We sell camera drones to surveyors, clubs and small film crews, and we want our own kit aircraft in place of one we resell.
We need a six-rotor drone, 550 mm from motor to opposite motor, with tall skids and a two-axis camera gimbal.

1. Size: at most 900 mm across the turning blades and 400 mm high, to suit our stands and vans.
2. Take-off mass: at most 2.8 kg with camera, battery and accessories.
3. Flight: 9 minutes with the camera aboard, at an average of 310 W. Rotors run up to 8,000 rpm.
4. Battery: the pack we already stock, 11.1 V, 5 Ah, 130 x 54 x 31 mm, 420 g.
5. Camera: 59 x 41 x 21 mm, 74 g, self-powered. Hold it steady through 40 degrees of roll each way, and from straight down to 25 degrees up. Rotor vibration must not blur the picture.
6. Accessories: customers' clamps fit two 10 mm round rails, 60 mm apart. Allow 0.23 kg on them beyond the camera and its mount.
7. Landing: 1 m/s on short grass, without damage. The camera stays at least 30 mm off the ground at every angle.
8. Weather: outdoors in sun, dust and damp, from -15 to 40 °C. No flying in rain.
9. Field work: battery and propellers changed within minutes, with pocket tools at most.
10. Volume and cost: 10,000 a year, at a works cost of 250 euros without battery and camera.
11. Making: we have an assembly hall, a machine shop, sheet-metal work and printers. Regular suppliers cover plastics, rubber, composites, castings, forgings, extrusions, welding, springs, electronics, heat treatment and coatings.

# The design

**What the pack allows**

I start with energy, because the pack is fixed. It holds 11.1 V x 5 Ah = 55.5 Wh, and nine minutes at 310 W takes 46.5 Wh. My mass budget is 2.13 kg ready to fly, or 2.36 kg with the 0.23 kg accessory load. Adding up pieces and wire gives nearer 2.3 kg before accessories, so I use 2.5 kg for every load case.

Neighbouring motors on a 550 mm hexagon are 275 mm apart. An 11-inch propeller (279 mm) would overlap the next one. At the same thrust, hover power goes inversely with diameter, so 8-inch propellers need about 310 x 254 / 203 = 388 W. That is 58 Wh in nine minutes, more than the pack holds. Ten-inch propellers leave 21 mm between discs and sweep 804 mm.

At 2.5 kg each rotor lifts 4.1 N in hover, at an estimated 5,500 rpm. At 8,000 rpm thrust rises by (8 / 5.5)² = 2.1, to about 9 N. Torque rises from an estimated 0.05 to 0.11 N m. A 2212 outer-rotor motor gives 0.1 N m continuously and 0.15 at peak, so it drives the propeller directly. Gearing would add mass and wear for nothing.

**A frame that is also the wiring**

Two 1.6 mm plates stand 38 mm apart with the arm roots between them. At full thrust an arm loads the lower plate with 9 x (275 - 104) / 38 = 40 N, which is little. Carbon plates would be stiffer, but they conduct and would need a separate distribution harness. I use FR4, and the lower plate is the distribution board. That saves parts and joints, which the cost aim needs.

The arms are moulded in PA6-GF30. At 60,000 a year a mould beats carbon tubes with clamps. The arm parts on its flat top, and the core forms a truss from below. Near the shoulder the section is two walls of about 2.6 mm and a 1.6 mm spine, 10 mm deep, with a modulus of 115 mm³. Thrust gives 9 x 161 / 115 = 13 MPa there. Damp PA6-GF30 breaks near 100 MPa, so strength is no issue; stiffness is the doubt. I expect the modes in which a motor nods and twists on its arm near blade passing in hover, about 183 Hz. That needs a test and, if they meet, a deeper arm; customers will have to balance their propellers.

**Standing over a camera**

One arm points straight ahead. Legs under the motors would put one in the picture, so the gear hangs from the centre: four bowed legs on two cross plates, with skids 294 mm apart. If gear, frame, foam sleeves and grass together give about 17 mm, a 1 m/s landing peaks near 2.5 x 1² / 0.017 = 150 N. When one skid touches first, each of its legs takes 75 N.

The cross plates are 3 mm 6061-T6, blanked, and waisted to save mass. Their worst section, at the inner leg screws, sees about 230 MPa against a yield of 275. The softer 5052 sheet of the gimbal plates would bend here.

The legs are ribbed nylon channels, moulded round brass inserts. The skids are 8 x 1 mm tube. A 100 N tip load acts 118 mm from the leg's eye on a modulus of 34 mm³, giving 343 MPa. That suits 7075-T6 and rules out 6061. Carbon tube would also do, but it costs more. The payload rails carry only 5.6 N in all, so they are 6061-T6.

**Keeping the picture still**

Geared servos are cheap, but their backlash shows in the picture. I use two direct-drive 2208 gimbal motors, rated at 35 N mm. The camera's centre lies 16.5 mm beside the roll axis: 0.074 x 9.81 x 16.5 = 12 N mm, and the pitch motor on the other side offsets much of that. It lies 2 mm above the pitch axis, which makes 1.5 N mm. Both motors have ample torque.

Each motor stands in a drum. One drum is cast in one with the hanger, the other with the roll arm. Die casting in A380 costs far less at this volume than milling such shapes. A lug and the drums' rims form the stops, at 62 and 48 degrees of roll, and at 105 down and 33 up in pitch.

The 230 g gimbal hangs on four hollow silicone balls of about 1 N/mm each. It bounces at √(4,000 / 0.23) / 2π = 21 Hz, against 92 Hz rotor speed, so about 1/18 of the shake gets through. Balls four times as stiff would pass over a quarter. Rubber rings hold the carrier on the rails, and a hand can slide it.

**Rotors in frost**

The steel rotor ring is pressed on an aluminium cap, with as little as 0.016 mm interference. At -15 °C the cap shrinks about 0.011 mm more than the ring. I don't trust what is left with the peak torque, so retaining compound goes in too. Flats on the cap drive the propeller.

**Current and cables**

A hard climb takes 6 x 10 + 1.3 = 61 A. The main leads are 8 AWG silicone (68 A) on a 90 A anti-spark plug, with an 80 A fuse. Full throttle on all six is 90 A, allowed for about a second. Each arm has a 20 A fuse and 16 AWG leads. The speed controllers lie under the arms, with heat spreaders facing down, under a thin sleeve and, on five arms, tape. Gimbal leads cross the dampers and both axes in slack loops. The satellite receiver with its compass sits on a mast, 91 mm above the upper plate and away from the thick leads. The radio, both receivers, the regulator and the battery are bought.

**Putting it together**

Motors go on the arms first. The gimbal is built aside and slid onto the rails between the leg pairs. The telemetry radio is taped and tied to the lower plate; arms, then gear, are screwed on; most of the other electronics are taped or tied on and wired; the upper plate closes the frame. Battery and propellers go on last. Replacing an arm means lifting off the upper plate and cutting its speed controller and throttle lead free of their ties and any tape.

**Check against the brief**

1. Size: met, 804 mm swept of 900 and 337 mm high of 400, or 362 mm with the taller legs of point 7.
2. Mass: not shown yet. My estimate of 2.3 + 0.23 = 2.53 kg is less than a tenth under 2.8, and point 7 adds to it; to be summed again and weighed.
3. Flight: to be tested. At 310 W nine minutes uses 84% of the pack. With accessories I expect 32 A, which nearly empties it, so the time holds for the camera alone. The motor's 920 rpm/V gives 10,200 rpm unloaded; 8,000 under load is to be tested.
4. Battery: met, drawn at 130 x 54 x 31 mm on foam pads under two straps.
5. Camera: travel met, with stops beyond every limit. At the 62 degree roll stop the camera clears the damper plate by only some 1.5 mm. The front arm's foot is in the picture even when the camera looks level; tilted fully up, so are the arm itself, its rotor and the rails' ends. The front arm needs a version without the foot; whether a narrower view may hide the rest is a question to you, still open. Sharpness is to be tested.
6. Accessories: met, 10 mm rails at 60 mm carrying 0.23 kg: 2.3 x 78 / 58 = 3 MPa at the end of one rail, against 275.
7. Landing: not met yet, and to be tested. A single leg taking the whole 150 N would double the 230 MPa in its cross plate and bend it, and with its foot free to move would be near buckling; I rely on the skid to share the load and guide the foot. At its tip it can't share: with the legs 96 mm apart, 100 N there puts 100 x 222 / 96 = 231 N on the nearer leg. The cross plates must be thicker and the legs stiffer. Stiffer parts give less, which raises the landing force, so both must be worked out for the new force at the tip and for the added height below. Ground clearance is met standing: nothing rigid that turns with the camera reaches over 58 mm from the crossing of the axes, 101 mm up, which leaves 43 mm. It is missed for a moment in a 1 m/s landing, when the 17 mm of give and the balls' stretch take it below 30. The legs must be 25 mm taller: the balls stretch at most 1,000 / 132 = 8 mm, so 43 + 25 - 17 - 8 = 43 mm remain. The 13 mm to spare allow for the give being a guess, and the height becomes 337 + 25 = 362 mm.
8. Weather: to be tested. The motor bearings have shields only, and the gimbal's two circuit boards have no housing. The boards must be coated, and the blackened steel rotor rings need rust protection. Heat in the taped speed controllers at 40 °C, and flight time on a pack at -15 °C, must be worked out.
9. Field work: straps and a plug for the battery, and a thin rod through the spinner nut's 2 mm hole. The time is to be tested.
10. Cost: not costed; it must be checked against 250 euros before release. Moulded arms and legs, cast gimbal parts, aluminium tube and the current-carrying plate serve it. Volume suits the moulds and dies.
11. Making: met. Your shops turn, mill and blank metal parts; your regular suppliers mould, cast, extrude, coat and make the circuit boards.

On a clockwise rotor a nut with a right-hand thread can work loose and throw its propeller, with only the lock washer to hold it. The three clockwise rotors therefore have left-hand threads, at the cost of a second cap and nut. Their nuts are black and come off clockwise; the other three are bare aluminium. All six keep their lock washers.

One more weak spot isn't settled. The telemetry whip lies under the rear arm, at some cost in range. Please tell me the range you need; if a test falls short of it, the whip must move clear of the arm.

The model that follows doesn't yet have the front arm without a foot of point 5, the thicker cross plates and the stiffer, taller legs of point 7, or the board coating and rust protection of point 8. Please don't release it for production until all of them are in.

design.py (build123d, millimetres) builds the pieces and their assembly, and ends with product, the parts list, where each made piece names the folder of its shop programs. Its other words: bodies: what moves as one, the first standing still; joins: how the copies of a body hold; joints: a tree, each at 0 in the pose drawn; stops: copies that meet at the end of a range; order: each copy with the way it comes from, and how far; show: about six seconds of the product at work; carries: the load of its use; yearly: how many are made in a year; spec: the ratings, loads, sizes and flows of such a product; drives: what moves each axis; tools: tool points with their payload; balances: it walks, flies, swims or balances; harnesses: wires and cables with their ends, holds and runs, cut to length; tolerances: datums, sizes and fits that matter, by piece. Part 1 of 3:

FILE: design.py
"""Hexacopter of the 550 mm class with tall skids and a two-axis camera gimbal. It looks toward +y."""
import functools
import math

from build123d import *


DRAFT = 1  # degrees, on mouldings
M25_CLEAR, M3_CLEAR = 2.9, 3.4
INSERT_THREAD, INSERT_D, INSERT_L = 2.5, 3.8, 6  # closed knurled inserts, moulded in: in the arms
LEG_INSERT_THREAD, LEG_INSERT_D, LEG_INSERT_L = 3, 5, 10  # and in the legs
INSERT_FLOOR, INSERT_GROOVE = 0.8, 0.3
SPACER_L = 3
PLATE_NUT_D, PLATE_NUT_H, PLATE_NUT_HOLE = 5.5, 1.5, 4.2  # broaching nut M3 for laminate
PAD_L, PAD_W, PAD_T = 20, 8, 1  # double-sided foam tape

VOLTS, CLIMB_AMPS = 11.1, 10  # amps of one motor

# Layout
MOTOR_R = 275
ARM_AZIMUTHS = [30, 90, 150, 210, 270, 330]  # odd rotors turn anticlockwise from above
BLADE_ANGLES = [-56, -5, 43, 77, 87, -62]
ARM_Z = 234  # top of the arms
PLATE_GAP, PLATE_T = 38, 1.6
DECK_Z = ARM_Z - PLATE_GAP  # top of the lower plate
ROOF_Z = ARM_Z + PLATE_T  # top of the upper plate

# Centre plates; corners are (along the arm, across it, corner radius)
LOWER_TAB = [(80.5, -21.6, 18), (110, -15.5, 1.5), (110, 15.5, 1.5), (80.5, 21.6, 18)]
UPPER_TAB = [(74, -20, 24), (108, -16, 1.5), (108, 16, 1.5), (74, 20, 24)]
SLOT_RINGS = [(57, 38, 8), (41, 34, 6)]  # radius, angle, width
SLOT_AZIMUTHS = [0, 120, 180, 240, 300]
SOLDER_PAD, SOLDER_PAD_R, SOLDER_PAD_Y = 6, 81.5, 7.5
MAIN_AZIMUTH, MAIN_PAD, MAIN_PAD_R, MAIN_Y, MAIN_TIE_R, MAIN_TIE_PITCH = 60, 9, 59, 5.5, 76, 10  # the main lead's pads lie inboard of its ties, and suit its thick wire
SPARE_PADS = {"J8": ("REGULATOR", -48.5, 0), "J9": ("GIMBAL", 49, 2), "J10": ("RIGHT_LIGHT", 75, -24), "J11": ("LEFT_LIGHT", -75, -24)}  # fused outlets
ROOF_SLOT_R, ROOF_SLOT_L, ROOF_SLOT_W, ROOF_WINDOW_W, ROOF_WINDOW_L = 56, 30, 10, 36, 58

# Arm: x is the distance from the aircraft's axis, z = 0 its top face
ROOT_X, SHOULDER_X, WAIST_X = 72, 110, 228
SHOULDER_HALF, WAIST_HALF = 16.5, 10.5
FLARE_X, FLARE = 247, 0.25  # where the neck starts to widen toward the motor pad, and its slope
ARM_PLAN = [(ROOT_X, 12.5, 7), (98, SHOULDER_HALF, 20), (SHOULDER_X, SHOULDER_HALF, 40), (WAIST_X, WAIST_HALF, 40), (250, WAIST_HALF, 12), (268, 19.5, 16), (286, 17, 14)]
ARM_NOSE = (298, 0, 4)
ARM_WALL, ARM_RIB, ARM_DEPTH, ARM_TIP_DEPTH = 2.8, 1.8, 10, 7
TONGUE_T, BOSS_D, BOSS_H = 4.2, 7.4, 7.5
ROOT_HOLES = [(78.5, -8), (78.5, 8), (95, -11.5), (95, 11.5)]
ROOT_WINDOW_X, ROOT_WINDOW_L, ROOT_WINDOW_W = 87.5, 16, 11
POST_X, POST_Y, POST_GAP, POST_CORE_D = 104, 10.5, 12, 4.6
ARM_SIDE = [(99.2, -TONGUE_T, 0), (100, -PLATE_GAP, 0), (108.5, -PLATE_GAP, 0), (110.5, -ARM_DEPTH, 16), (190, -ARM_DEPTH, 0), (250, -ARM_TIP_DEPTH, 0)]
TRUSS_X, TRUSS_BAY, TRUSS_BAYS = 114, 24, 5
LEAD_WINDOW_X, LEAD_WINDOW_L, LEAD_WINDOW_W = 245, 20, 15
MOTOR_PAD_T, SHAFT_RELIEF_D = 4.2, 8
PAD_POCKET = [(257.5, 11.3, 2), (268.4, 16.8, 13), (284.4, 14.6, 11), (294.6, 0, 2)]
FOOT = [(257, -2, 0), (262, -55, 3), (276.5, -55, 3), (292, -2, 0)]
FOOT_WINDOWS = [[(261.4, -7.5, 2), (263.6, -30.5, 2), (279.7, -30.5, 2), (286.4, -7.5, 2)], [(264, -34.5, 2), (265.5, -51, 2), (273.7, -51, 2), (278.5, -34.5, 2)]]
FOOT_ROOT_T, FOOT_TIP_T = 4.8, 3.2

# Tape and ties round the arms
TAPE_T, WRAP_FROM, WRAP_TO, BAND_W, BAND_T, TAPE_GRIP = 0.15, 117, 252, 19, 0.3, 0.03
BANDS = {  # where each starts, and the arms that have it
    "Supply lead tape": (WRAP_FROM, (3, 4, 5)), "Controller tape": (148, (3, 5)), "Bullet tape": (174, (4, 5)), "Motor lead tape": (201, (3, 4, 5)), "Neck tape": (WAIST_X, (3, 4, 5))}
TIE_W, TIE_T, TIE_HEAD, TIE_X, TIE_TAIL = 3.6, 1.2, (6.2, 4.6, 6.4), 141, 36
WHITE_TIE_X, AERIAL_TIE_X, AERIAL_TAIL = 161, 195, 34

# Motor 2212: z = 0 is the mounting face
MOTOR_D, BASE_D, BASE_FOOT_D, BASE_CONE_H, BASE_T = 27.8, 27.6, 25, 2.5, 4
MOTOR_CROSS = [(8, 45), (9.5, 135), (8, 225), (9.5, 315)]  # standard 16 x 19 mm cross of M3 holes
BASE_VENT_R, BASE_VENT_D, LEAD_NOTCH_R, LEAD_NOTCH_W = 9, 5, 10, 7
STATOR_SEAT_D, TUBE_D, TUBE_BORE = 11.4, 9.96, 6.8
BEARING_BORE, BEARING_D, BEARING_W, BEARING_SEAT_D = 3, 8, 4, 7.99  # 693ZZ
INNER_RING_D, BALL_D, BALL_TRACK_R, BALL_PLAY = 4.4, 1.6, 2.65, 0.04
STATOR_D, STATOR_BORE, STATOR_Z, STACK, TEETH, TOOTH_W, COIL_END = 22, 10, 7, 12, 12, 1.6, 1.8
TUBE_TOP = STATOR_Z + STACK
RING_BORE, RING_Z, RING_L = 26, 4.6, 19
POLES, MAGNET_R, MAGNET_T, MAGNET_ANGLE = 14, 11.25, 1.7, 20
CAGE_D, CAGE_FLATS, CAGE_BORE, CAGE_RIB_W, CAGE_RIB_L = 25.9, 25, 22.8, 1.05, 8
CAP_UNDER_Z, CAP_RIM_Z, CAP_CONE_Z, SEAT_Z, SEAT_D = 21.4, 24.4, 26.4, 27, 12.6
SPIGOT_D, CAP_HUB_D, CAP_NOSE_D, END_PLAY = 26.03, 7, 4.3, 0.1
STUB_D, STUB_FLATS, STUB_TOP, STUD_D, STUD_TOP, STUD_RELIEF_D, STUD_RELIEF_W = 7.9, 6.5, 32.5, 6, 42.5, 4.6, 2
SHAFT_D, SHAFT_SEAT_D, SHAFT_FROM, SHAFT_TO, SHAFT_SEAT_TOP, SHAFT_DRILL_D, SHAFT_DRILL_TOP = 2.99, 2.97, -2.4, 28, 28, 2.8, 29  # it slides in its bearings, and is pressed into the cap
SHIM_T, CLIP_T, CLIP_GROOVE_D, CLIP_GROOVE_W = 0.3, 0.6, 2.3, 0.7  # DIN 6799
CAP_VENTS, CAP_VENT_R, CAP_VENT_W, CAP_VENT_ANGLE = 5, 9.3, 5, 20

# Propeller 10 x 4.5 inch: z = 0 is the middle of the hub
HUB_D, HUB_H, HUB_BORE, HUB_FLATS, HUB_ROOF, HUB_HOLE = 14.6, 7, 8, 6.6, 1.2, 6.4
TRAILING_EDGE, TAIL_T, TAIL_L = 0.3, 0.8, 0.6  # the section keeps the thinnest wall that fills as far as its tapered tail
AEROFOIL = [(0.02, 0.22, -0.16), (0.1, 0.54, -0.25), (0.3, 0.77, -0.23), (0.6, 0.65, -0.13), (1, 0, 0)]  # Clark Y: share of the chord; back and face as shares of the thickness
BLADE = [  # radius, chord, blade angle, thickness, sweep
    (7.5, 10, 0, 4.2, 0), (17, 12, 14, 3.8, 0), (29, 20, 25, 3.2, -0.5), (43, 27, 23, 2.8, -1), (58, 29, 17.5, 2.5, -1), (74, 27.5, 14, 2.2, -0.5),
    (90, 24, 11.5, 1.9, 0), (104, 19.5, 10, 1.7, 0), (115, 14.5, 9, 1.5, 0), (123, 9, 8.5, 1.3, 0), (127, 4, 8, 1.1, 0)]
WASHER_T, LOCK_WASHER_T = 1.6, 0.7
NUT_D, NUT_H, NUT_WAIST, NUT_TIP_D, NUT_THREAD_L, NUT_DRILL_L, NUT_BAR_D, NUT_BAR_Z = 11.8, 14, 8.2, 3, 7.8, 9.4, 2, 9

# Landing gear
GEAR_PLATE_L, GEAR_PLATE_W, GEAR_WAIST_W, GEAR_PLATE_T, PLATE_SHEET = 134, 28, 19, 3, 1.5
GEAR_WAIST_X, GEAR_HEAD_X, GEAR_WINDOW = 20, 47, [(25, 3, 2.5), (45, 6.5, 4)]
GEAR_Z = DECK_Z - PLATE_T - GEAR_PLATE_T  # top of the legs
GEAR_BOLTS = [(-50, 9), (50, 9), (-56, -9), (56, -9)]
SUNK_HEAD, SUNK_BELOW = 2.24, 0.1  # ISO 10642: the head in diameters of the thread
LEG_Y, LEG_T, LEG_WEB, LEG_RIM, LEG_RIB = 48, 9, 2.4, 2.3, 1.6
LEG_OUTER, LEG_INNER = (-12, 32.3, 165), (-12, 23.7, 156)  # centre and radius of the bow's two edges
LEG_NODES = [-5, -5, -1.5, 2, 6, 10, 14, 18, 22, 26, 30, 34.5, 39, 44, 49, 54, 59]  # degrees along the bow at which the zigzag rib meets a rim
LEG_SCREWS_X, LEG_BOSS_D, LEG_BOSS_L = [17, 60], 11, 12
SKID_X, SKID_Z, SKID_D, SKID_L, TUBE_WALL = 147, 8, 8, 348, 1
EYE_L, EYE_WALL, EYE_PLAY, SOFT_GRIP = 16, 3, 0.2, 0.3
EYE_BOSS_D, EYE_BOSS_H, PILOT_D = 6, 3.6, 1.7  # a screw locks each tube in its eye
SLEEVE_D, SLEEVE_L = 16, 101
END_CAP_L, END_CAP_WALL = 18, 1.5
RAIL_X, RAIL_Z, RAIL_D, RAIL_FROM, RAIL_L = 30, 181, 10, -72, 206
STRIP_W, STRIP_T, STRIP_FROM, STRIP_TO, STRIP_LEDS = 7, 0.4, -2, 60, 11

# Gimbal suspension
RING_Y, RING_D, RING_FLANGE_D, RING_FLANGE_T = 26, 13.5, 16, 1.5
RING_RELIEF_D, RING_GRIP, RING_LEAD_IN = 10.2, 0.7, 0.5
HANGER_W, HANGER_D, HANGER_DROP, HANGER_TAB_L, HANGER_TAB_T, HANGER_BOLT_X = 8, 18.5, 10, 18, 3, 13.5
CARRIER_Y = -8  # the middle between the rings, from which the three plates and the board are drawn
CARRIER_EDGE = [(15, -25, 4), (21, -34, 3), (49, -34, 3), (49, 34, 3)]
CARRIER_Z = RAIL_Z - HANGER_DROP - PLATE_SHEET
CARRIER_BOLTS = [(-14, -4), (14, -4), (-14, 28), (14, 28)]

# Damper plates and balls
DAMPER_X, DAMPER_YS, DAMPER_GAP = 33, (-13, 43), 13
DAMPERS = [(s * DAMPER_X, y) for y in DAMPER_YS for s in (-1, 1)]
DAMPER_D, DAMPER_NECK_D, DAMPER_FLANGE_D, DAMPER_FLANGE_T, DAMPER_BORE, DAMPER_WALL = 17, 8, 12, 2, 5.5, 1.3
UPPER_DAMPER_Z = CARRIER_Z - PLATE_SHEET
LOWER_DAMPER_Z = UPPER_DAMPER_Z - DAMPER_GAP - PLATE_SHEET
DAMPER_EAR_R, DAMPER_EAR_ANGLE, DAMPER_WAIST = 6.8, 35, 23  # each ball sits on a slanting ear
DAMPER_SPINE_W, DAMPER_WINDOW_W, DAMPER_WINDOW_L = 7, 14.5, 43

# Gimbal; its origin is where the two axes cross
GIMBAL_Y, GIMBAL_Z, ROLL_POSE, PITCH_POSE = 14, 101, -60, -105
ROLL_LEFT, ROLL_RIGHT, PITCH_DOWN, PITCH_UP = -62, 48, PITCH_POSE, 33  # the stops; the controller works within 45 of roll each way, 90 down and 30 up
HANGER_BACK, ROLL_ARM_REACH = 60, 38  # to the end faces of the two drums
CAST_DRAFT, CORE_DRAFT, CAST_BLEND = 1.5, 3, 1
DRUM_D, DRUM_L, DRUM_WALL, DRUM_FLOOR, DRUM_EDGE_R = 35, 22.5, 1.2, 2, 2  # each motor stands in a drum
DRUM_PILOT_D, DRUM_PILOT_H, DRUM_HOLE_D = 28.1, 0.8, 6
DRUM_NOTCH_R, DRUM_NOTCH_W, DRUM_NOTCH_H, PITCH_LEAD_ANGLE = 13, 7.5, 8, -60  # the way out for the motor's leads and their plug
NECK_W, NECK_HEAD_W, NECK_HEAD_H, NECK_FROM, NECK_TO, NECK_WALL = 20, 27, 5, 9, 20, 2  # from the roll drum up to the damper plate
NECK_SLOT_Z, NECK_SLOT_W, NECK_SLOT_L = 31, 3, 10
GATE_LAND_W, GATE_LAND_H = 6, 1.5  # a flat under the roll drum, on which the gate is trimmed
NECK_SCREW_X, NECK_KEY, NECK_KEY_PLAY = 5.5, (2.6, 6), 0.3
ELBOW_X, ELBOW_R, ELBOW_W, ROLL_ARM_T = 29, 11, 23, 3
ELBOW_TIE_ANGLE, ELBOW_TIE_W, ELBOW_TIE_HEAD, ELBOW_TIE_TAIL, LOOM_D, LOOM_Z = 15, 2.5, 4, 42, 3, -7  # the tie that holds the loom on the elbow
ARM_HOLES, ARM_HOLE_D, ELBOW_HOLE_Y = [(-17.5, -6), (-17.5, 6)], 4.5, -22
STOP_ANGLE, STOP_H, SHROUD_H = 16, 2.4, 1.8  # a lug runs in a gap of the roll drum's rim, and the tray between the ends of a shroud on the pitch drum's
BRACKET_T, BEND_R, BEND_K = 2, 2, 0.38
BEND_OUT = BEND_R + BRACKET_T
BEND_L = math.pi / 2 * (BEND_R + BEND_K * BRACKET_T)
GM_H, GM_BASE_T, GM_STATOR_Z, GM_STACK, GM_BELL_T, GM_BELL_R, GM_BEARING_Z = 21, 3.5, 6, 8, 3.5, 6, 1.5  # gimbal motor 2208
GM_STUB_H, GM_STUB_HOLE = 1.7, 3.2  # its shaft's end centres what is screwed to the bell
ROLL_ARM_Y = -HANGER_BACK + DRUM_FLOOR + GM_H
TRAY_X = -ROLL_ARM_REACH + DRUM_FLOOR + GM_H
CAMERA_W, CAMERA_H, CAMERA_T = 59, 41, 21  # standard action camera
CAMERA_X, CAMERA_Z, CAMERA_PLAY = TRAY_X + BRACKET_T + CAMERA_W / 2, 2, 0.6
TRAY_Z = CAMERA_Z - CAMERA_H / 2 - BRACKET_T
TRAY_LIP_H, TRAY_CROWN = 10, 11.5
CAMERA_STRAP_X, CAMERA_STRAP_W, STRAP_T = 13, 10, 1.2

# Boards
ESC_X, ESC_L, ESC_W, ESC_T = 146, 54, 24, 1.2
ESC_LEAD_X, ESC_SIGNAL_Y = -24.2, -7.6
SOCKET_D, SOCKET_L, SOCKET_X, SOCKET_PITCH = 4.5, 8, 21, 7.8  # for 3.5 mm bullets
SHRINK_T, THERMAL_PAD_T = 0.3, 2
SPREADER_X, SPREADER_L, SPREADER_W, SPREADER_T = 2.7, 32, 22, 2.5
ESC_Z, ESC_H = -ARM_DEPTH - SHRINK_T, ESC_T + THERMAL_PAD_T + SPREADER_T  # the board's bare back lies on the arm, and its parts and heat spreader face down
ESC_DROP = -ESC_Z + ESC_H + SHRINK_T
GIRTH = [  # what the tape goes round: place on the arm, depth of the straight flank, half width of the flat belly, whole depth, fullness of the curve between
    (WRAP_FROM, 11, 11, ESC_DROP, 0.3), (174, 11, 11, ESC_DROP, 0.6), (189, 10, 7.5, 16, 0.8), (197, 9.7, 5.5, 14.2, 0.7), (207, 9.2, 3, 12.3, 0.6),
    (WAIST_X, 8.1, 2.5, 11, 0.5), (FLARE_X, 7.2, 2.5, 8.8, 0.5), (WRAP_TO, ARM_TIP_DEPTH, 2.5, 8.2, 0.5)]
BOARD_T = 1.6
FC_W, FC_L = 44, 54
FC_HOLES = [(x, y) for x in (-18, 18) for y in (-23, 23)]
FC_HEADER_X, FC_HEADER_PITCH, FC_SOCKET_Y = 17.5, 9, 22.5
FC_USB, FC_BUTTON, FC_LED = (10, 1.5), (-9.5, 13), (0, -12)
FC_HEADERS = {ref: (side * FC_HEADER_X, (1.5 - k) * FC_HEADER_PITCH) for side, row in ((1, ("J2", "J1", "J8", "J6")), (-1, ("J3", "J7", "J4", "J5"))) for k, ref in enumerate(row)}
FC_SOCKETS = {"J9": (-4.3, FC_SOCKET_Y), "J10": (6, FC_SOCKET_Y), "J11": (-4.3, -FC_SOCKET_Y), "J12": (5.5, -FC_SOCKET_Y)}
CASE_W, CASE_L, CASE_WALL, CASE_R, CASE_BOSS_D, CASE_BOSS_H, LID_H, LID_GAP, CASE_FILLET = 49, 59, 1.5, 4, 5, 8.5, 4.5, 0.2, 0.8
GIMBAL_BOARD_W, GIMBAL_BOARD_FROM, GIMBAL_BOARD_TO, GIMBAL_BOARD_T = 38, -20, 40, 1.2
GIMBAL_SOCKETS = {"J1": (15, 6), "J2": (15, 16), "J3": (11, -17), "J4": (-11, -17), "J5": (0, -17)}
SENSOR_L, SENSOR_W, SENSOR_T, SENSOR_SOCKET_X = 26, 16, 1, -6
SENSOR_PAD_X, SENSOR_PAD_L, SENSOR_PAD_T = 37, 14, 2  # the lead's tie passes between board and tray

# Bought equipment
BATTERY_L, BATTERY_W, BATTERY_H, BATTERY_Y, BATTERY_PAD_T = 130, 54, 31, -1, 3
BATTERY_END_R, BATTERY_TOP_R, BATTERY_FOOT_R = 18, 13, 3  # soft cells in a shrunk skin
BATTERY_PAD_Y, BATTERY_PAD_L, BATTERY_PAD_W = 44, 26, 36
BATTERY_STRAP_Y, BATTERY_STRAP_W = 38, 16
REGULATOR_X, REGULATOR, REGULATOR_TIE_Y = -70, (10, 39, 27), 14
RECEIVER_X, RECEIVER = 63, (24, 40, 13)
RADIO_Y, RADIO_TIE_Y, RADIO = -58, -68, (26, 30, 14)
WHIP_D, WHIP_L, WHIP_Z = 7, 160, 7
LAMP_AZIMUTH, LAMP_R, LAMP = 298, 72, (8, 20, 22)
MAST_X, MAST_Y, MAST_D, MAST_L = -45, 45, 4, 82
MAST_FOOT_D, MAST_FOOT_T, MAST_BOSS_D, MAST_BOSS_H, MAST_BORE, MAST_SCREW_R = 24, 4.5, 8, 14, 4.1, 8.5
MAST_PIN_D, MAST_PIN_Z = 1.5, 10  # cross pins keep the compass's heading
PUCK_D, PUCK_H, PUCK_THREAD_L = 46, 10, 5


# ---------------------------------------------------------------- sketch helpers
UP, DOWN = (Align.CENTER, Align.CENTER, Align.MIN), (Align.CENTER, Align.CENTER, Align.MAX)


def turned(x, y, degrees):
    c, s = math.cos(math.radians(degrees)), math.sin(math.radians(degrees))
    return (x * c - y * s, x * s + y * c)


def lean(depth, draft=DRAFT):
    return depth * math.tan(math.radians(draft))


def outline(corners):
    """A face from corners (x, y) or (x, y, radius)."""
    points, arcs = [Vector(c[0], c[1]) for c in corners], []
    for k, corner in enumerate(corners):
        here, radius = points[k], corner[2] if len(corner) > 2 else 0
        back, on = (points[k - 1] - here).normalized(), (points[(k + 1) % len(points)] - here).normalized()
        half = math.radians(back.get_angle(on)) / 2
        if radius:
            reach = radius / math.tan(half)
            arcs.append((here + back * reach, here + (back + on).normalized() * (radius / math.sin(half) - radius), here + on * reach))
        else:
            arcs.append((here, None, here))
    edges = []
    for (start, middle, end), following in zip(arcs, arcs[1:] + arcs[:1]):
        if middle is not None:
            edges.append(Edge.make_three_point_arc(start, middle, end))
        if (following[0] - end).length > 1e-6:
            edges.append(Edge.make_line(end, following[0]))
    face = Face(Wire(edges))
    return face if face.normal_at().Z > 0 else outline(corners[::-1])


def about_x(half, *middle):
    return [*half, *middle, *[(c[0], -c[1], *c[2:]) for c in half[::-1]]]


def about_y(half):
    return [*half, *[(-c[0], *c[1:]) for c in half[::-1]]]


def oblong(x, y, length, width, radius):
    return [(x + a * length / 2, y + b * width / 2, radius) for a, b in ((-1, -1), (1, -1), (1, 1), (-1, 1))]


def inset_triangle(corners, inset, radius):
    """A triangle with its sides moved inward and its corners rounded."""
    a, b, c = (Vector(*p) for p in corners)
    sides = [(b - c).length, (c - a).length, (a - b).length]
    centre = (a * sides[0] + b * sides[1] + c * sides[2]) / sum(sides)
    inner = (b - a).cross(c - a).length / sum(sides)
    shrunk = [centre + (p - centre) * (1 - inset / inner) for p in (a, b, c)]
    return outline([(p.X, p.Y, radius) for p in shrunk])


def lathe_section(corners):
    """Corners (radius, z), ready to revolve about Z."""
    return Plane.XZ * outline(corners)


def flat_blank(corners, holes, windows=()):
    with BuildSketch() as blank:
        add(outline(corners))
        for x, y, d in holes:
            with Locations((x, y)):
                Circle(d / 2, mode=Mode.SUBTRACT)
        for window in windows:
            add(outline(window), mode=Mode.SUBTRACT)
    return blank.sketch


def folded(blank, bends):
    """A bracket from its flat. Each bend is the line on which its radius starts; the flange lies to its left and folds up square."""
    lines = [(Vector(*a), Vector(*b), Vector(0, 0, 1).cross(Vector(*b) - Vector(*a)).normalized()) for a, b in bends]
    faces = blank.cut(*[Face(Wire.make_polygon([a, b, b + out * BEND_L, a + out * BEND_L])) for a, b, out in lines]).faces()
    up = Vector(0, 0, BRACKET_T)
    with BuildPart() as bracket:
        extrude(faces.sort_by_distance((0, 0, 0))[0], BRACKET_T, dir=(0, 0, 1))
        for a, b, out in lines:
            hinge = Axis(a + Vector(0, 0, BEND_OUT), b - a)
            revolve(Face(Wire.make_polygon([a, b, b + up, a + up])), hinge, 90)
            flange = faces.sort_by_distance((a + b) / 2 + out * BEND_L)[0]
            extrude(flange.translate(-out * BEND_L).rotate(hinge, 90), BRACKET_T, dir=-out)
    return bracket.part


MOTOR_HOLES = [turned(r, 0, a) for r, a in MOTOR_CROSS]
BELL_HOLES = [turned(GM_BELL_R, 0, a) for a in (45, 135, 225, 315)]
POST_HOLES = [(POST_X, -POST_Y), (POST_X, POST_Y)]
ROOT_INSERTS, POST_INSERTS = [Pos(x, y) for x, y in ROOT_HOLES], [Location((x, y, -PLATE_GAP), (180, 0, 0)) for x, y in POST_HOLES]
LEG_INSERTS = [Location((x, GEAR_Z, 0), (-90, 0, 90)) for x in LEG_SCREWS_X]
GEAR_HOLES = [(s * x, s * (LEG_Y + y)) for s in (1, -1) for x, y in GEAR_BOLTS]
MAST_HOLES = [(MAST_X + x, MAST_Y + y) for x, y in (turned(MAST_SCREW_R, 0, a) for a in (90, 270))]


# ---------------------------------------------------------------- frame
def arm_half(x):
    """Half the arm's width."""
    return SHOULDER_HALF + (WAIST_HALF - SHOULDER_HALF) * min(max((x - SHOULDER_X) / (WAIST_X - SHOULDER_X), 0), 1)


def truss_openings(grow):
    """The triangles between spine, cross ribs and diagonals, eight to a bay."""
    openings = []
    for bay in range(TRUSS_BAYS):
        node = TRUSS_X + (bay + 0.5) * TRUSS_BAY
        for end in (node - TRUSS_BAY / 2, node + TRUSS_BAY / 2):
            for side in (-1, 1):
                wall = [(x, side * (arm_half(x) - ARM_WALL + ARM_RIB / 2)) for x in (node, end)]
                for triangle in ([(node, 0), (end, 0), wall[1]], [(node, 0), wall[1], wall[0]]):
                    openings.append(inset_triangle(triangle, ARM_RIB / 2 - grow, 0.5 + grow))
    return openings


def foot_windows(reach):
    """What the mould's slide leaves open in the foot, out to y = reach."""
    with BuildPart() as windows:
        for corners in FOOT_WINDOWS:
            face = outline(corners)
            wide = Face(face.outer_wire().offset_2d(lean(reach + FOOT_ROOT_T / 2)))
            loft([Plane.XZ.offset(FOOT_ROOT_T / 2) * face, Plane.XZ.offset(-reach) * wide], ruled=True)
    return windows.part


def arm_top_holes():
    """The holes that are cored from the arm's top face."""
    with BuildPart() as pins:
        with Locations(*POST_HOLES):  # keeps the posts' walls even
            depth = PLATE_GAP - INSERT_L - 2
            Cone(POST_CORE_D / 2 - lean(depth), POST_CORE_D / 2, depth, align=DOWN)
        with Locations((MOTOR_R, 0)):
            Cone(SHAFT_RELIEF_D / 2, SHAFT_RELIEF_D / 2 + lean(MOTOR_PAD_T), MOTOR_PAD_T, align=DOWN)
            with Locations(*MOTOR_HOLES):
                Cone(M3_CLEAR / 2, M3_CLEAR / 2 + lean(MOTOR_PAD_T), MOTOR_PAD_T, align=DOWN)
    return pins.part


@functools.cache
def make_arm():
    below = Plane.XY.offset(-PLATE_GAP)
    spread = lean(PLATE_GAP)
    with BuildPart() as arm:
        extrude(outline(about_x(ARM_PLAN, ARM_NOSE)), -PLATE_GAP, taper=DRAFT)
        side = [(ROOT_X - 1, 1), (ROOT_X - 1, -TONGUE_T), *ARM_SIDE, (ARM_NOSE[0], -ARM_TIP_DEPTH), (ARM_NOSE[0], 1)]
        extrude(Plane.XZ * outline(side), 2 * SHOULDER_HALF, both=True, mode=Mode.INTERSECT)
        with Locations(*ROOT_HOLES):  # bosses for the upper inserts
            Cone(BOSS_D / 2 - lean(BOSS_H), BOSS_D / 2, BOSS_H, align=DOWN)
        extrude(Plane.XY.offset(-ARM_DEPTH) * outline(oblong(ROOT_WINDOW_X, 0, ROOT_WINDOW_L, ROOT_WINDOW_W, 5.4)), ARM_DEPTH, taper=DRAFT, mode=Mode.SUBTRACT)
        # the way for the leads between the two posts, and the hollows above it and between the gussets
        arch = about_y([(POST_GAP / 2 + spread, -PLATE_GAP - 1, 0), (POST_GAP / 2, -ARM_DEPTH, 2)])
        extrude(Plane.YZ.offset(POST_X - 5) * outline(arch), 14, mode=Mode.SUBTRACT)
        extrude(below * outline(oblong(POST_X + 2.5, 0, 11, 11.5, 2)), PLATE_GAP - 2.5, taper=DRAFT, mode=Mode.SUBTRACT)
        for y in (-POST_Y, POST_Y):
            extrude(Plane.XY.offset(-ARM_DEPTH) * outline(oblong(POST_X + 6.8, y, 4, 6, 1)), ARM_DEPTH - 2.5, taper=DRAFT, mode=Mode.SUBTRACT)
        gussets = about_x([(x, arm_half(x) - ARM_WALL + spread + 0.2, 1.5) for x in (POST_X + 4, POST_X + 28)])
        extrude(below * outline(gussets), PLATE_GAP - ARM_DEPTH, taper=DRAFT, mode=Mode.SUBTRACT)
        # truss, and the window through which the motor's leads go under the arm
        under = Plane.XY.offset(-ARM_DEPTH)
        extrude([under * face for face in truss_openings(lean(ARM_DEPTH))], ARM_DEPTH, taper=DRAFT, mode=Mode.SUBTRACT)
        extrude(under * outline(oblong(LEAD_WINDOW_X, 0, LEAD_WINDOW_L, LEAD_WINDOW_W, 3)), ARM_DEPTH, taper=DRAFT, mode=Mode.SUBTRACT)
        # motor pad with its rim and two vents
        extrude(under * outline(about_x(PAD_POCKET[:-1], PAD_POCKET[-1])), ARM_DEPTH - MOTOR_PAD_T, taper=DRAFT, mode=Mode.SUBTRACT)
        for y in (-12, 12):
            extrude(under * outline(oblong(MOTOR_R, y, 9, 4.4, 2)), ARM_DEPTH, taper=DRAFT, mode=Mode.SUBTRACT)
        with BuildPart():  # foot
            extrude(Plane.XZ * outline(FOOT), FOOT_ROOT_T, both=True)
            wedge = about_y([(FOOT_TIP_T / 2, FOOT[1][1] - 1), (FOOT_ROOT_T / 2, 0)])
            extrude(Plane.YZ.offset(MOTOR_R) * outline(wedge), 25, both=True, mode=Mode.INTERSECT)
            add(foot_windows(FOOT_ROOT_T), mode=Mode.SUBTRACT)
        add(arm_top_holes(), mode=Mode.SUBTRACT)
        with Locations(*ROOT_INSERTS, *POST_INSERTS):
            add(insert_body(INSERT_D, INSERT_L), mode=Mode.SUBTRACT)
    return arm.part


def star(tab):
    return outline([(*turned(x, y, a), r) for a in ARM_AZIMUTHS for x, y, r in tab])


def on_every_arm(points):
    return [turned(x, y, a) for a in ARM_AZIMUTHS for x, y in points]


def make_lower_plate():
    """The power distribution board."""
    with BuildPart() as plate:
        with BuildSketch():
            add(star(LOWER_TAB))
            for radius, angle, width in SLOT_RINGS:
                for azimuth in SLOT_AZIMUTHS:
                    SlotArc(Edge.make_circle(radius, start_angle=azimuth - angle / 2, end_angle=azimuth + angle / 2), width, mode=Mode.SUBTRACT)
            with Locations(*on_every_arm(POST_HOLES)):
                Circle(M25_CLEAR / 2, mode=Mode.SUBTRACT)
            with Locations(*GEAR_HOLES):
                Circle(PLATE_NUT_HOLE / 2, mode=Mode.SUBTRACT)
            with Locations(*[turned(MAIN_TIE_R, MAIN_Y + k * MAIN_TIE_PITCH, MAIN_AZIMUTH) for k in (-1, 0, 1)]):  # for the main lead's ties
                Circle(4 / 2, mode=Mode.SUBTRACT)
            with Locations(*[(s * (RADIO[0] / 2 + 1), RADIO_TIE_Y) for s in (-1, 1)]):  # for the radio's tie
                SlotCenterToCenter(TIE_W + 0.4, 2, rotation=90, mode=Mode.SUBTRACT)
            with Locations((REGULATOR_X, 0)), GridLocations(REGULATOR[0] + 2, 2 * REGULATOR_TIE_Y, 2, 2):  # for the regulator's ties
                SlotCenterToCenter(TIE_W + 0.4, 2, rotation=90, mode=Mode.SUBTRACT)
        extrude(amount=PLATE_T)
    return plate.part


def make_upper_plate():
    with BuildPart() as plate:
        with BuildSketch():
            add(star(UPPER_TAB))
            RectangleRounded(ROOF_WINDOW_W, ROOF_WINDOW_L, 6, mode=Mode.SUBTRACT)  # fingers reach the flight controller's plugs, USB socket and button
            with PolarLocations(ROOT_WINDOW_X, 6, ARM_AZIMUTHS[0]):
                SlotOverall(ROOT_WINDOW_L - 2, ROOT_WINDOW_W - 2, mode=Mode.SUBTRACT)
            with PolarLocations(ROOF_SLOT_R, 2):  # for leads
                SlotOverall(ROOF_SLOT_L, ROOF_SLOT_W, rotation=90, mode=Mode.SUBTRACT)
            with GridLocations(BATTERY_W + 3, 2 * BATTERY_STRAP_Y, 2, 2):  # for the battery straps
                SlotOverall(BATTERY_STRAP_W + 5, 3, rotation=90, mode=Mode.SUBTRACT)
            with Locations(*on_every_arm(ROOT_HOLES)):
                Circle(M25_CLEAR / 2, mode=Mode.SUBTRACT)
            with Locations(*MAST_HOLES):
                Circle(PLATE_NUT_HOLE / 2, mode=Mode.SUBTRACT)
        extrude(amount=PLATE_T)
    return plate.part


def girth(x, out):
    """The section round the arm, its speed controller and its leads, larger by out: flat on top, with a rounded belly."""
    a, b = next(pair for pair in zip(GIRTH, GIRTH[1:]) if x <= pair[1][0])
    flank, flat, drop, full = (u + (v - u) * (x - a[0]) / (b[0] - a[0]) for u, v in zip(a[1:], b[1:]))
    half, low = arm_half(x) + FLARE * max(x - FLARE_X, 0) + out, -drop - out
    belly = [(half, -flank), (half, full * (low + flank) - flank), (flat + full * (half - flat), low), (flat, low)]
    with BuildLine(mode=Mode.PRIVATE) as section:
        Polyline((-half, -flank), (-half, out), (half, out), (half, -flank))
        Bezier(*belly)
        Line((flat, low), (-flat, low))
        Bezier(*[(-y, z) for y, z in belly[::-1]])
    return Plane.YZ.offset(x) * Face(section.wire())


def wound(start, end, out, thickness):
    """Tape or a strap laid round the arm."""
    stations = [start, *[row[0] for row in GIRTH if start < row[0] < end], end]
    with BuildPart() as wrap:
        loft([girth(x, out + thickness) for x in stations], ruled=True)
        loft([girth(x, out) for x in stations], ruled=True, mode=Mode.SUBTRACT)
    return wrap.part


def make_arm_wrap():
    return wound(WRAP_FROM, WRAP_TO, 0, TAPE_T)  # overlapping turns drawn as one skin


def make_tape_band(start):
    return wound(start, start + BAND_W, TAPE_T - TAPE_GRIP, BAND_T)


def tie_loop(x):
    return wound(x - TIE_W / 2, x + TIE_W / 2, TAPE_T - TAPE_GRIP, TIE_T)


def make_cable_tie(x, tail, tail_angle):
    with BuildPart() as tie:
        add(tie_loop(x))
        with Locations((x, -arm_half(x) - 2.8, -ARM_DEPTH + 2)):
            Box(*TIE_HEAD)
            Box(TIE_W, TIE_T, tail, align=DOWN, rotation=(-tail_angle, 0, 0))
    return tie.part


def make_trimmed_tie(x):
    """Its head lies on top of the arm, and its tail is cut off."""
    with BuildPart() as tie:
        add(tie_loop(x))
        with Locations((x, arm_half(x) - 4, 2.8)):
            Box(*TIE_HEAD, rotation=(90, 0, 0))
    return tie.part


# ---------------------------------------------------------------- rotor drive
def make_motor_base():
    seat, bore = BEARING_SEAT_D / 2, TUBE_BORE / 2
    with BuildPart() as base:
        revolve(lathe_section([
            (seat + 0.3, 0), (BASE_FOOT_D / 2, 0), (BASE_D / 2, BASE_CONE_H), (BASE_D / 2, BASE_T), (STATOR_SEAT_D / 2, BASE_T, 0.2), (STATOR_SEAT_D / 2, STATOR_Z),
            (TUBE_D / 2, STATOR_Z, 0.2), (TUBE_D / 2, TUBE_TOP - 0.3), (TUBE_D / 2 - 0.3, TUBE_TOP), (seat + 0.3, TUBE_TOP), (seat, TUBE_TOP - 0.3),
            (seat, TUBE_TOP - BEARING_W), (bore, TUBE_TOP - BEARING_W), (bore, BEARING_W), (seat, BEARING_W), (seat, 0.3)]))
        with BuildSketch():
            with Locations(*MOTOR_HOLES):
                Circle(3 / 2)
            with PolarLocations(BASE_VENT_R, 3, -90, 270):
                Circle(BASE_VENT_D / 2)
            SlotCenterPoint((-BASE_D / 2, 0), (-LEAD_NOTCH_R, 0), LEAD_NOTCH_W)
        extrude(amount=BASE_T, mode=Mode.SUBTRACT)
    return base.part


def make_stator_core(stack):
    with BuildPart() as core:
        with BuildSketch():
            Circle(STATOR_D / 2)
            Circle(STATOR_D / 2 - 0.8, mode=Mode.SUBTRACT)
            with PolarLocations(STATOR_D / 2, TEETH, 180 / TEETH):
                Rectangle(3, 1.4, mode=Mode.SUBTRACT)  # slot openings
            Circle(STATOR_BORE / 2 + 1.3)
            with PolarLocations(8.25, TEETH):
                Rectangle(4.5, TOOTH_W)
            Circle(STATOR_BORE / 2, mode=Mode.SUBTRACT)
        extrude(amount=stack)
        Cone(STATOR_BORE / 2 + 0.3, STATOR_BORE / 2, 0.3, align=UP, mode=Mode.SUBTRACT)
    return core.part


def make_winding(stack):
    with BuildPart(mode=Mode.PRIVATE) as coil:
        loft([Plane.YZ.offset(r) * outline(oblong(0, stack / 2, width, stack + 2 * COIL_END, 1.4)) for r, width in ((6.6, 3.2), (9.7, 4.8))])
        with Locations((8, 0, 0)):
            Box(6, TOOTH_W, stack, align=UP, mode=Mode.SUBTRACT)
    with BuildPart() as winding:
        with PolarLocations(0, TEETH):
            add(coil.part)
        revolve(lathe_section(oblong(6.6, -0.8, 1, 0.8, 0)))  # links from coil to coil
    return winding.part


def make_bearing_outer():
    with BuildPart() as ring:
        bore, out = 2.3, BEARING_D / 2
        revolve(lathe_section([(bore, 0.2), (3.4, 0.2), (3.4, 0), (out, 0, 0.25), (out, BEARING_W, 0.25), (3.4, BEARING_W), (3.4, BEARING_W - 0.2), (bore, BEARING_W - 0.2)]))
        with Locations((0, 0, BEARING_W / 2)):  # balls and shields are drawn in one with this ring
            Torus(BALL_TRACK_R, BALL_D / 2)
    return ring.part


def make_bearing_inner():
    with BuildPart() as ring:
        add(make_tube(INNER_RING_D, BEARING_BORE, BEARING_W))
        with Locations((0, 0, BEARING_W / 2)):
            Torus(BALL_TRACK_R, BALL_D / 2 + BALL_PLAY, mode=Mode.SUBTRACT)
    return ring.part


def make_tube(outside, bore, length):
    with BuildPart() as tube:
        with BuildSketch():
            Circle(outside / 2)
            Circle(bore / 2, mode=Mode.SUBTRACT)
        extrude(amount=length)
    return tube.part


def make_rotor_ring():
    with BuildPart() as ring:
        add(make_tube(MOTOR_D, RING_BORE, RING_L))
        chamfer(ring.edges().filter_by(GeomType.CIRCLE).group_by(SortBy.RADIUS)[0], 0.3)
    return ring.part


def make_magnet(length):
    with BuildPart() as magnet:
        revolve(lathe_section(oblong(MAGNET_R + MAGNET_T / 2, length / 2, MAGNET_T, length, 0)), revolution_arc=MAGNET_ANGLE)
    return magnet.part


def make_magnet_cage():
    """Its ring lies against the cap and stops the magnets at z = 0; its ribs space them."""
    with BuildPart() as cage:
        add(make_tube(CAGE_D, CAGE_BORE, CAP_UNDER_Z - TUBE_TOP))
        with BuildSketch():
            with PolarLocations((CAGE_D + CAGE_BORE) / 4, POLES, MAGNET_ANGLE / 2 + 180 / POLES):
                Rectangle((CAGE_D - CAGE_BORE) / 2 - 0.1, CAGE_RIB_W)
        extrude(amount=-CAGE_RIB_L, taper=0.6)
        Box(CAGE_FLATS, CAGE_D + 1, 3 * CAGE_RIB_L, mode=Mode.INTERSECT)  # one flat takes the gate, the other balances it
        chamfer(cage.edges().group_by(Axis.Z)[0], 0.25)
    return cage.part


CAP_UNDERSIDE = [(CAP_NOSE_D / 2, TUBE_TOP + END_PLAY), (CAP_HUB_D / 2, TUBE_TOP + 1), (CAP_HUB_D / 2, CAP_UNDER_Z), (SPIGOT_D / 2 - 0.2, CAP_UNDER_Z),
                 (SPIGOT_D / 2, CAP_UNDER_Z + 0.4), (SPIGOT_D / 2, RING_Z + RING_L), (MOTOR_D / 2, RING_Z + RING_L), (MOTOR_D / 2, CAP_RIM_Z)]
CAP_TOPSIDE = [(SEAT_D / 2, CAP_CONE_Z), (SEAT_D / 2, SEAT_Z), (STUB_D / 2, SEAT_Z), (STUB_D / 2, STUB_TOP - 0.4), (STUB_D / 2 - 0.4, STUB_TOP)]


def drill_point(d):
    return d / 2 / math.tan(math.radians(59))


def make_rotor_cap():
    relief_top = STUB_TOP + STUD_RELIEF_W
    with BuildPart() as cap:
        revolve(lathe_section([
            *CAP_UNDERSIDE, *CAP_TOPSIDE, (STUD_RELIEF_D / 2, STUB_TOP), (STUD_RELIEF_D / 2, relief_top), (STUD_D / 2, relief_top), (STUD_D / 2, STUD_TOP - 0.7),
            (STUD_D / 2 - 0.7, STUD_TOP), (0, STUD_TOP), (0, SHAFT_DRILL_TOP + drill_point(SHAFT_DRILL_D)), (SHAFT_DRILL_D / 2, SHAFT_DRILL_TOP),
            (SHAFT_DRILL_D / 2, SHAFT_SEAT_TOP), (SHAFT_SEAT_D / 2, SHAFT_SEAT_TOP), (SHAFT_SEAT_D / 2, TUBE_TOP + END_PLAY)]))
        with BuildSketch(Plane.XY.offset(CAP_UNDER_Z)):  # vents
            for k in range(CAP_VENTS):
                middle = k * 360 / CAP_VENTS
                SlotArc(Edge.make_circle(CAP_VENT_R, start_angle=middle - CAP_VENT_ANGLE / 2, end_angle=middle + CAP_VENT_ANGLE / 2), CAP_VENT_W)
        extrude(amount=SEAT_Z - CAP_UNDER_Z, mode=Mode.SUBTRACT)
        with BuildSketch(Plane.XY.offset(SEAT_Z)):  # two flats drive the propeller
            with GridLocations(0, STUB_FLATS + 2, 1, 2):
                Rectangle(STUB_D, 2)
        extrude(amount=STUB_TOP - SEAT_Z, mode=Mode.SUBTRACT)
    return cap.part


def make_motor_shaft():
    r, groove = SHAFT_D / 2, -SHIM_T - CLIP_T
    with BuildPart() as shaft:
        revolve(lathe_section([
            (0, SHAFT_FROM), (r - 0.3, SHAFT_FROM), (r, SHAFT_FROM + 0.3), (r, groove), (CLIP_GROOVE_D / 2, groove), (CLIP_GROOVE_D / 2, groove + CLIP_GROOVE_W),
            (r, groove + CLIP_GROOVE_W), (r, SHAFT_TO - 0.5), (r - 0.15, SHAFT_TO), (0, SHAFT_TO)]))
    return shaft.part


def make_e_clip():
    with BuildPart() as clip:
        with BuildSketch():
            Circle(3)
            Circle(CLIP_GROOVE_D / 2, mode=Mode.SUBTRACT)
            with Locations((2, 0)):
                Rectangle(4, 1.95, mode=Mode.SUBTRACT)
        extrude(amount=CLIP_T)
    return clip.part


def blade_section(radius, chord, angle, thickness, sweep, hand):
    """A flat-bottomed aerofoil with a round nose, which lies toward hand * y, and a tapered tail."""
    width, slope = chord * math.cos(math.radians(angle)), math.tan(math.radians(angle))

    def point(behind, rise):
        y = sweep + width / 2 - behind
        return Vector(radius, hand * y, y * slope + rise)

    stations = [*[(share, back, 1) for share, back, _ in AEROFOIL[::-1]], (0, 0, 0), *[(share, face, -1) for share, _, face in AEROFOIL]]
    skin = [point(share * (width - TAIL_L), rise * thickness + side * share ** 2 * TAIL_T / 2) for share, rise, side in stations]
    with BuildLine(mode=Mode.PRIVATE) as section:
        add(Edge.make_spline(skin, parameters=[1 - side * math.sqrt(share) for share, _, side in stations]))
        Polyline(skin[-1], point(width, -TRAILING_EDGE / 2), point(width, TRAILING_EDGE / 2), skin[0])
    return Face(section.wire())


BLADE_Z = -1  # the blades' roots and the mould's parting


def make_propeller(hand):
    sections = [Pos(0, 0, BLADE_Z) * blade_section(*row, hand) for row in BLADE]
    with BuildPart(mode=Mode.PRIVATE) as blade:
        loft(sections)
        extrude(sections[0], 3, dir=(-1, 0, 0))
    with BuildPart() as propeller:
        revolve(lathe_section([(0, -HUB_H / 2), (HUB_D / 2 - 0.1, -HUB_H / 2), (HUB_D / 2, BLADE_Z), (HUB_D / 2 - 0.2, HUB_H / 2, 0.5), (0, HUB_H / 2)]))
        with PolarLocations(0, 2):
            add(blade.part)
        with BuildSketch(Plane.XY.offset(-HUB_H / 2)):  # 8 mm seat with two flats
            Circle(HUB_BORE / 2)
            Rectangle(HUB_BORE + 1, HUB_FLATS, mode=Mode.INTERSECT)
        extrude(amount=HUB_H - HUB_ROOF, mode=Mode.SUBTRACT)
        Cylinder(HUB_HOLE / 2, HUB_H, mode=Mode.SUBTRACT)
        chamfer(propeller.faces().filter_by(Plane.XY).sort_by(Axis.Z)[0].inner_wires()[0].edges(), 0.4)
    return propeller.part


def make_anticlockwise_propeller():
    return make_propeller(1)


def make_clockwise_propeller():
    return make_propeller(-1)


def make_spinner_nut():
    with BuildPart() as nut:
        with BuildSketch(Plane.XZ):
            with BuildLine():
                Polyline((NUT_TIP_D / 2, NUT_H), (0, NUT_H), (0, NUT_DRILL_L + drill_point(STUD_D - 1)), (STUD_D / 2 - 0.5, NUT_DRILL_L), (STUD_D / 2 - 0.5, NUT_THREAD_L),
                         (STUD_D / 2, NUT_THREAD_L), (STUD_D / 2, 0), (NUT_D / 2, 0), (NUT_D / 2, NUT_WAIST))
                TangentArc((NUT_D / 2, NUT_WAIST), (NUT_TIP_D / 2, NUT_H), tangent=(0, 1))
            make_face()
        revolve(axis=Axis.Z)
        with Locations((0, 0, NUT_BAR_Z)):  # for a tommy bar
            Cylinder(NUT_BAR_D / 2, NUT_D, rotation=(0, 90, 0), mode=Mode.SUBTRACT)
    return nut.part


# ---------------------------------------------------------------- speed controller
def make_slab(length, width, thickness, radius):
    with BuildPart() as slab:
        with BuildSketch():
            RectangleRounded(length, width, radius)
        extrude(amount=thickness)
    return slab.part


def make_esc_board():
    return make_slab(ESC_L, ESC_W, ESC_T, 1.5)


def make_heat_spreader():
    return make_slab(SPREADER_L, SPREADER_W, SPREADER_T, 2)


def make_bullet_socket():
    with BuildPart() as socket:
        with BuildSketch(Plane.YZ):
            with Locations((0, SOCKET_D / 2 - 0.1)):
                Circle(SOCKET_D / 2 + 0.1)
        extrude(amount=SOCKET_L)
        split(bisect_by=Plane.XY)  # the flat that is soldered down
        with BuildSketch(Plane.YZ.offset(1)):
            with Locations((0, SOCKET_D / 2 - 0.1)):
                Circle(3.5 / 2)
        extrude(amount=SOCKET_L, mode=Mode.SUBTRACT)
    return socket.part


def make_esc_sleeve():
    def section(out):
        return Plane.YZ * outline(about_y([(ESC_W / 2 + out, -out), (ESC_W / 2 + out, ESC_H + out, (ESC_W - SPREADER_W) / 2 + out)]))

    with BuildPart() as sleeve:
        extrude(section(SHRINK_T), ESC_L / 2 + 1, both=True)
        extrude(section(-0.02), ESC_L / 2 + 1, both=True, mode=Mode.SUBTRACT)
    return sleeve.part


# ---------------------------------------------------------------- landing gear
BOW_X, BOW_Y, BOW_R = ((a + b) / 2 for a, b in zip(LEG_OUTER, LEG_INNER))


def on_bow(edge, inset, degrees):
    """The point at that angle from the bow's middle, inset from its outer or inner edge."""
    x, y, r = edge
    r += inset if r < BOW_R else -inset
    along, across = turned(x - BOW_X, y - BOW_Y, -degrees)
    dx, dy = turned(along + math.sqrt(r * r - across * across), 0, degrees)
    return (BOW_X + dx, BOW_Y + dy)

def leg_pockets(hand):
    """The triangles on both sides of the zigzag rib, and the hollow of the head."""
    outer, inset = LEG_SCREWS_X[1], LEG_RIM - LEG_RIB / 2
    nodes = [on_bow(LEG_OUTER if k % 2 else LEG_INNER, inset, a) for k, a in enumerate(LEG_NODES)]
    nodes.append((outer + LEG_BOSS_D / 2, GEAR_Z - 3))
    eye, boss, top = RAIL_X + RAIL_D / 2 + EYE_WALL + 0.2, outer - LEG_BOSS_D / 2 - 0.1, GEAR_Z - LEG_RIM
    under = GEAR_Z - LEG_BOSS_L - 0.1
    head = [(RAIL_X + 3, top), (eye, RAIL_Z + 3.5), on_bow(LEG_INNER, LEG_RIM, 71), on_bow(LEG_INNER, LEG_RIM, LEG_NODES[-1] + 0.5),
            (outer + LEG_BOSS_D / 2, under), (boss, under), (boss, top)]
    with BuildPart() as pockets:
        with BuildSketch(Plane.XY.offset(LEG_T / 2)):
            add([inset_triangle(nodes[k:k + 3], LEG_RIB / 2, 0.8) for k in range(len(nodes) - 2)])
            add(outline([(*corner, 0.6) for corner in head]))
        extrude(amount=LEG_WEB - LEG_T, taper=DRAFT)
    return pockets.part if hand > 0 else pockets.part.mirror(Plane.XY)


LEG_EYES = [(SKID_X, SKID_Z, SKID_D), (RAIL_X, RAIL_Z, RAIL_D)]
EYE_SEATS = [Pos(x, y) * Rot(0, 0, a) * Pos(d / 2 + EYE_BOSS_H, 0) * Rot(0, 90, 0) for (x, y, d), a in zip(LEG_EYES, (180, 270))]
SKID_PILOTS, RAIL_PILOTS = [SKID_L / 2 - LEG_Y, SKID_L / 2 + LEG_Y], [-LEG_Y - RAIL_FROM]


def make_leg(hand, drilled=True):
    """A ribbed channel that is open toward hand * z, with a smooth back. It lies in XY, y up from the floor; the mould parts on z = 0."""
    inner, outer = LEG_SCREWS_X
    foot, shoulder, crown = -7, 54, 75
    with BuildPart() as leg:
        with BuildSketch():
            with BuildLine():
                ThreePointArc(*[on_bow(LEG_OUTER, 0, a) for a in (foot, 0, shoulder)])
                Polyline(on_bow(LEG_OUTER, 0, shoulder), (outer + LEG_BOSS_D / 2 - 1, GEAR_Z), (RAIL_X, GEAR_Z), on_bow(LEG_INNER, 0, crown))
                ThreePointArc(*[on_bow(LEG_INNER, 0, a) for a in (crown, 0, foot)])
                Line(on_bow(LEG_INNER, 0, foot), on_bow(LEG_OUTER, 0, foot))
            make_face()
        extrude(amount=LEG_T / 2, taper=DRAFT)
        fillet(leg.edges().group_by(Axis.Z)[-1].sort_by(SortBy.LENGTH)[-2:], 0.8)
        mirror(about=Plane.XY)
        add(leg_pockets(hand), mode=Mode.SUBTRACT)
        neck = [(inner, GEAR_Z), (inner, GEAR_Z - LEG_BOSS_L), (RAIL_X - 3, RAIL_Z - 7), (RAIL_X + 1, GEAR_Z)]
        extrude(outline(neck), LEG_WEB, both=True)
        with Locations(*LEG_INSERTS):
            Cylinder(LEG_BOSS_D / 2, LEG_BOSS_L, align=DOWN)
            add(insert_body(LEG_INSERT_D, LEG_INSERT_L), mode=Mode.SUBTRACT)
        with Locations(*EYE_SEATS):
            Cylinder(EYE_BOSS_D / 2, EYE_WALL, align=DOWN)
        for x, y, d in LEG_EYES:
            r, out = (d + EYE_PLAY) / 2, d / 2 + EYE_WALL
            eye = Axis((x, y, 0), (0, 0, 1))
            revolve(Pos(x, y) * lathe_section(about_x([(0, EYE_L / 2), (out - 0.2, EYE_L / 2)], (out, 0))), eye)
            revolve(Pos(x, y) * lathe_section(about_x([(0, EYE_L / 2), (r + 0.5, EYE_L / 2), (r, EYE_L / 2 - 0.8)])), eye, mode=Mode.SUBTRACT)
        if drilled:
            with Locations(*EYE_SEATS):
                Cylinder(PILOT_D / 2, EYE_BOSS_H + 1, align=DOWN, mode=Mode.SUBTRACT)
    return leg.part


def make_right_leg():
    return make_leg(-1)


def make_left_leg():
    return make_leg(1)


def make_light_strip(side):
    with BuildPart() as strip:
        with BuildSketch():
            SlotArc(Edge.make_circle(BOW_R, start_angle=STRIP_FROM, end_angle=STRIP_TO), STRIP_W)
        extrude(amount=side * STRIP_T)
        with BuildSketch():
            with PolarLocations(BOW_R, STRIP_LEDS, STRIP_FROM + 1, STRIP_TO - STRIP_FROM - 4, endpoint=True):
                Rectangle(5, 5)
        extrude(amount=side * 1.8)
    return strip.part


GEAR_PLATE = dict(
    corners=about_y(about_x([(GEAR_WAIST_X, -GEAR_WAIST_W / 2, 20), (GEAR_HEAD_X, -GEAR_PLATE_W / 2, 10), (GEAR_PLATE_L / 2, -GEAR_PLATE_W / 2, 9)])),
    holes=[(x, y, M3_CLEAR) for x, y in GEAR_BOLTS],
    windows=[about_x([(s * x, y, r) for x, y, r in GEAR_WINDOW]) for s in (-1, 1)])


def make_flat_plate(flat, thickness=PLATE_SHEET):
    with BuildPart() as plate:
        extrude(flat_blank(**flat), thickness)
    return plate.part


def countersink(thread):
    return SUNK_HEAD * thread + 2 * SUNK_BELOW


def make_gear_plate():
    with BuildPart() as plate:
        add(make_flat_plate(GEAR_PLATE, GEAR_PLATE_T))
        with Locations(*[(s * x, 0, GEAR_PLATE_T) for x in LEG_SCREWS_X for s in (-1, 1)]):
            CounterSinkHole(M3_CLEAR / 2, countersink(3) / 2, counter_sink_angle=90)
    return plate.part


def make_drilled_tube(d, length, pilots):
    with BuildPart() as tube:
        add(make_tube(d, d - 2 * TUBE_WALL, length))
        with Locations(*[Pos(0, 0, z) * Rot(0, 90, 0) for z in pilots]):
            Cylinder(PILOT_D / 2, d, align=UP, mode=Mode.SUBTRACT)
    return tube.part


def make_skid():
    return make_drilled_tube(SKID_D, SKID_L, SKID_PILOTS)


def make_rail():
    return make_drilled_tube(RAIL_D, RAIL_L, RAIL_PILOTS)


def make_skid_sleeve():
    return make_tube(SLEEVE_D, SKID_D - SOFT_GRIP, SLEEVE_L)


def make_end_cap(tube):
    """z = 0 lies on the tube's end."""
    r, out, mouth = (tube - SOFT_GRIP) / 2, tube / 2 + END_CAP_WALL, END_CAP_WALL - END_CAP_L
    with BuildPart() as cap:
        revolve(lathe_section([(0, 0), (r, 0), (r, mouth + 0.6), (r + 0.4, mouth), (out + 0.2, mouth), (out - 0.1, END_CAP_WALL, 2), (0, END_CAP_WALL)]))
    return cap.part


def make_skid_cap():
    return make_end_cap(SKID_D)


def make_rail_cap():
    return make_end_cap(RAIL_D)


# ---------------------------------------------------------------- gimbal
def make_rail_ring():
    """A lip in each flange is stretched over the rail, outside the hanger, where the rubber is free to swell."""
    neck, end = HANGER_W / 2, HANGER_W / 2 + RING_FLANGE_T
    lip, relief = (RAIL_D - RING_GRIP) / 2, RING_RELIEF_D / 2
    with BuildPart() as ring:
        revolve(lathe_section(about_x([(relief, neck - RING_LEAD_IN), (lip, neck), (lip, end - RING_LEAD_IN), (relief, end),
                                       (RING_FLANGE_D / 2, end, 0.7), (RING_FLANGE_D / 2, neck), (RING_D / 2, neck)])))
    return ring.part


def make_rail_hanger():
    """The rail runs along z; the tab lies on the carrier plate."""
    with BuildPart() as hanger:
        with BuildSketch():
            Circle(HANGER_D / 2)
            add(outline([(-5, -HANGER_DROP), (HANGER_TAB_L, -HANGER_DROP, 0.5), (HANGER_TAB_L, HANGER_TAB_T - HANGER_DROP, 1), (-5, HANGER_TAB_T - HANGER_DROP)]))
        extrude(amount=HANGER_W / 2, taper=0.6)
        mirror(about=Plane.XY)
        revolve(lathe_section(about_x([(0, HANGER_W / 2), (RING_D / 2 + lean(HANGER_W / 2), HANGER_W / 2)], (RING_D / 2, 0))), mode=Mode.SUBTRACT)
        with Locations((HANGER_BOLT_X, -HANGER_DROP, 0)):
            Cylinder(M3_CLEAR / 2, 3 * HANGER_TAB_T, rotation=(90, 0, 0), mode=Mode.SUBTRACT)
    return hanger.part


HANGER_BOLTS = [(s * (RAIL_X + HANGER_BOLT_X), y) for y in (-RING_Y, RING_Y) for s in (1, -1)]
NECK_Y = GIMBAL_Y - HANGER_BACK + (NECK_FROM + NECK_TO) / 2 - CARRIER_Y  # on the lower damper plate
GIMBAL_BOLTS = [(s * NECK_SCREW_X, NECK_Y) for s in (-1, 1)]
DAMPER_MIDDLE = sum(DAMPER_YS) / 2


def damper_ear(end, edge_y):
    """The corners of the right ear at the front (1) or rear (-1) end, from the plate's waist round to its edge at edge_y."""
    y, angle = DAMPER_YS[end > 0], end * DAMPER_EAR_ANGLE
    slope = math.tan(math.radians(angle))
    (x0, y0), (x1, y1) = ((DAMPER_X + dx, y + dy) for dx, dy in (turned(DAMPER_EAR_R, side * DAMPER_EAR_R, angle) for side in (-end, end)))
    return [(DAMPER_WAIST, y0 + (DAMPER_WAIST - x0) * slope, 8), (x0, y0, DAMPER_EAR_R - 0.1), (x1, y1, DAMPER_EAR_R - 0.1), (x1 + (edge_y - y1) / slope, edge_y, 3)][::end]


CARRIER_PLATE = dict(
    corners=about_y(CARRIER_EDGE),
    holes=[*[(x, y, M3_CLEAR) for x, y in CARRIER_BOLTS + HANGER_BOLTS], *[(x, y, DAMPER_FLANGE_D + 2) for x, y in DAMPERS[:2]], (0, 12, 22)],
    windows=[oblong(x, 8, 18, 20, 4) for x in (-34, 34)])
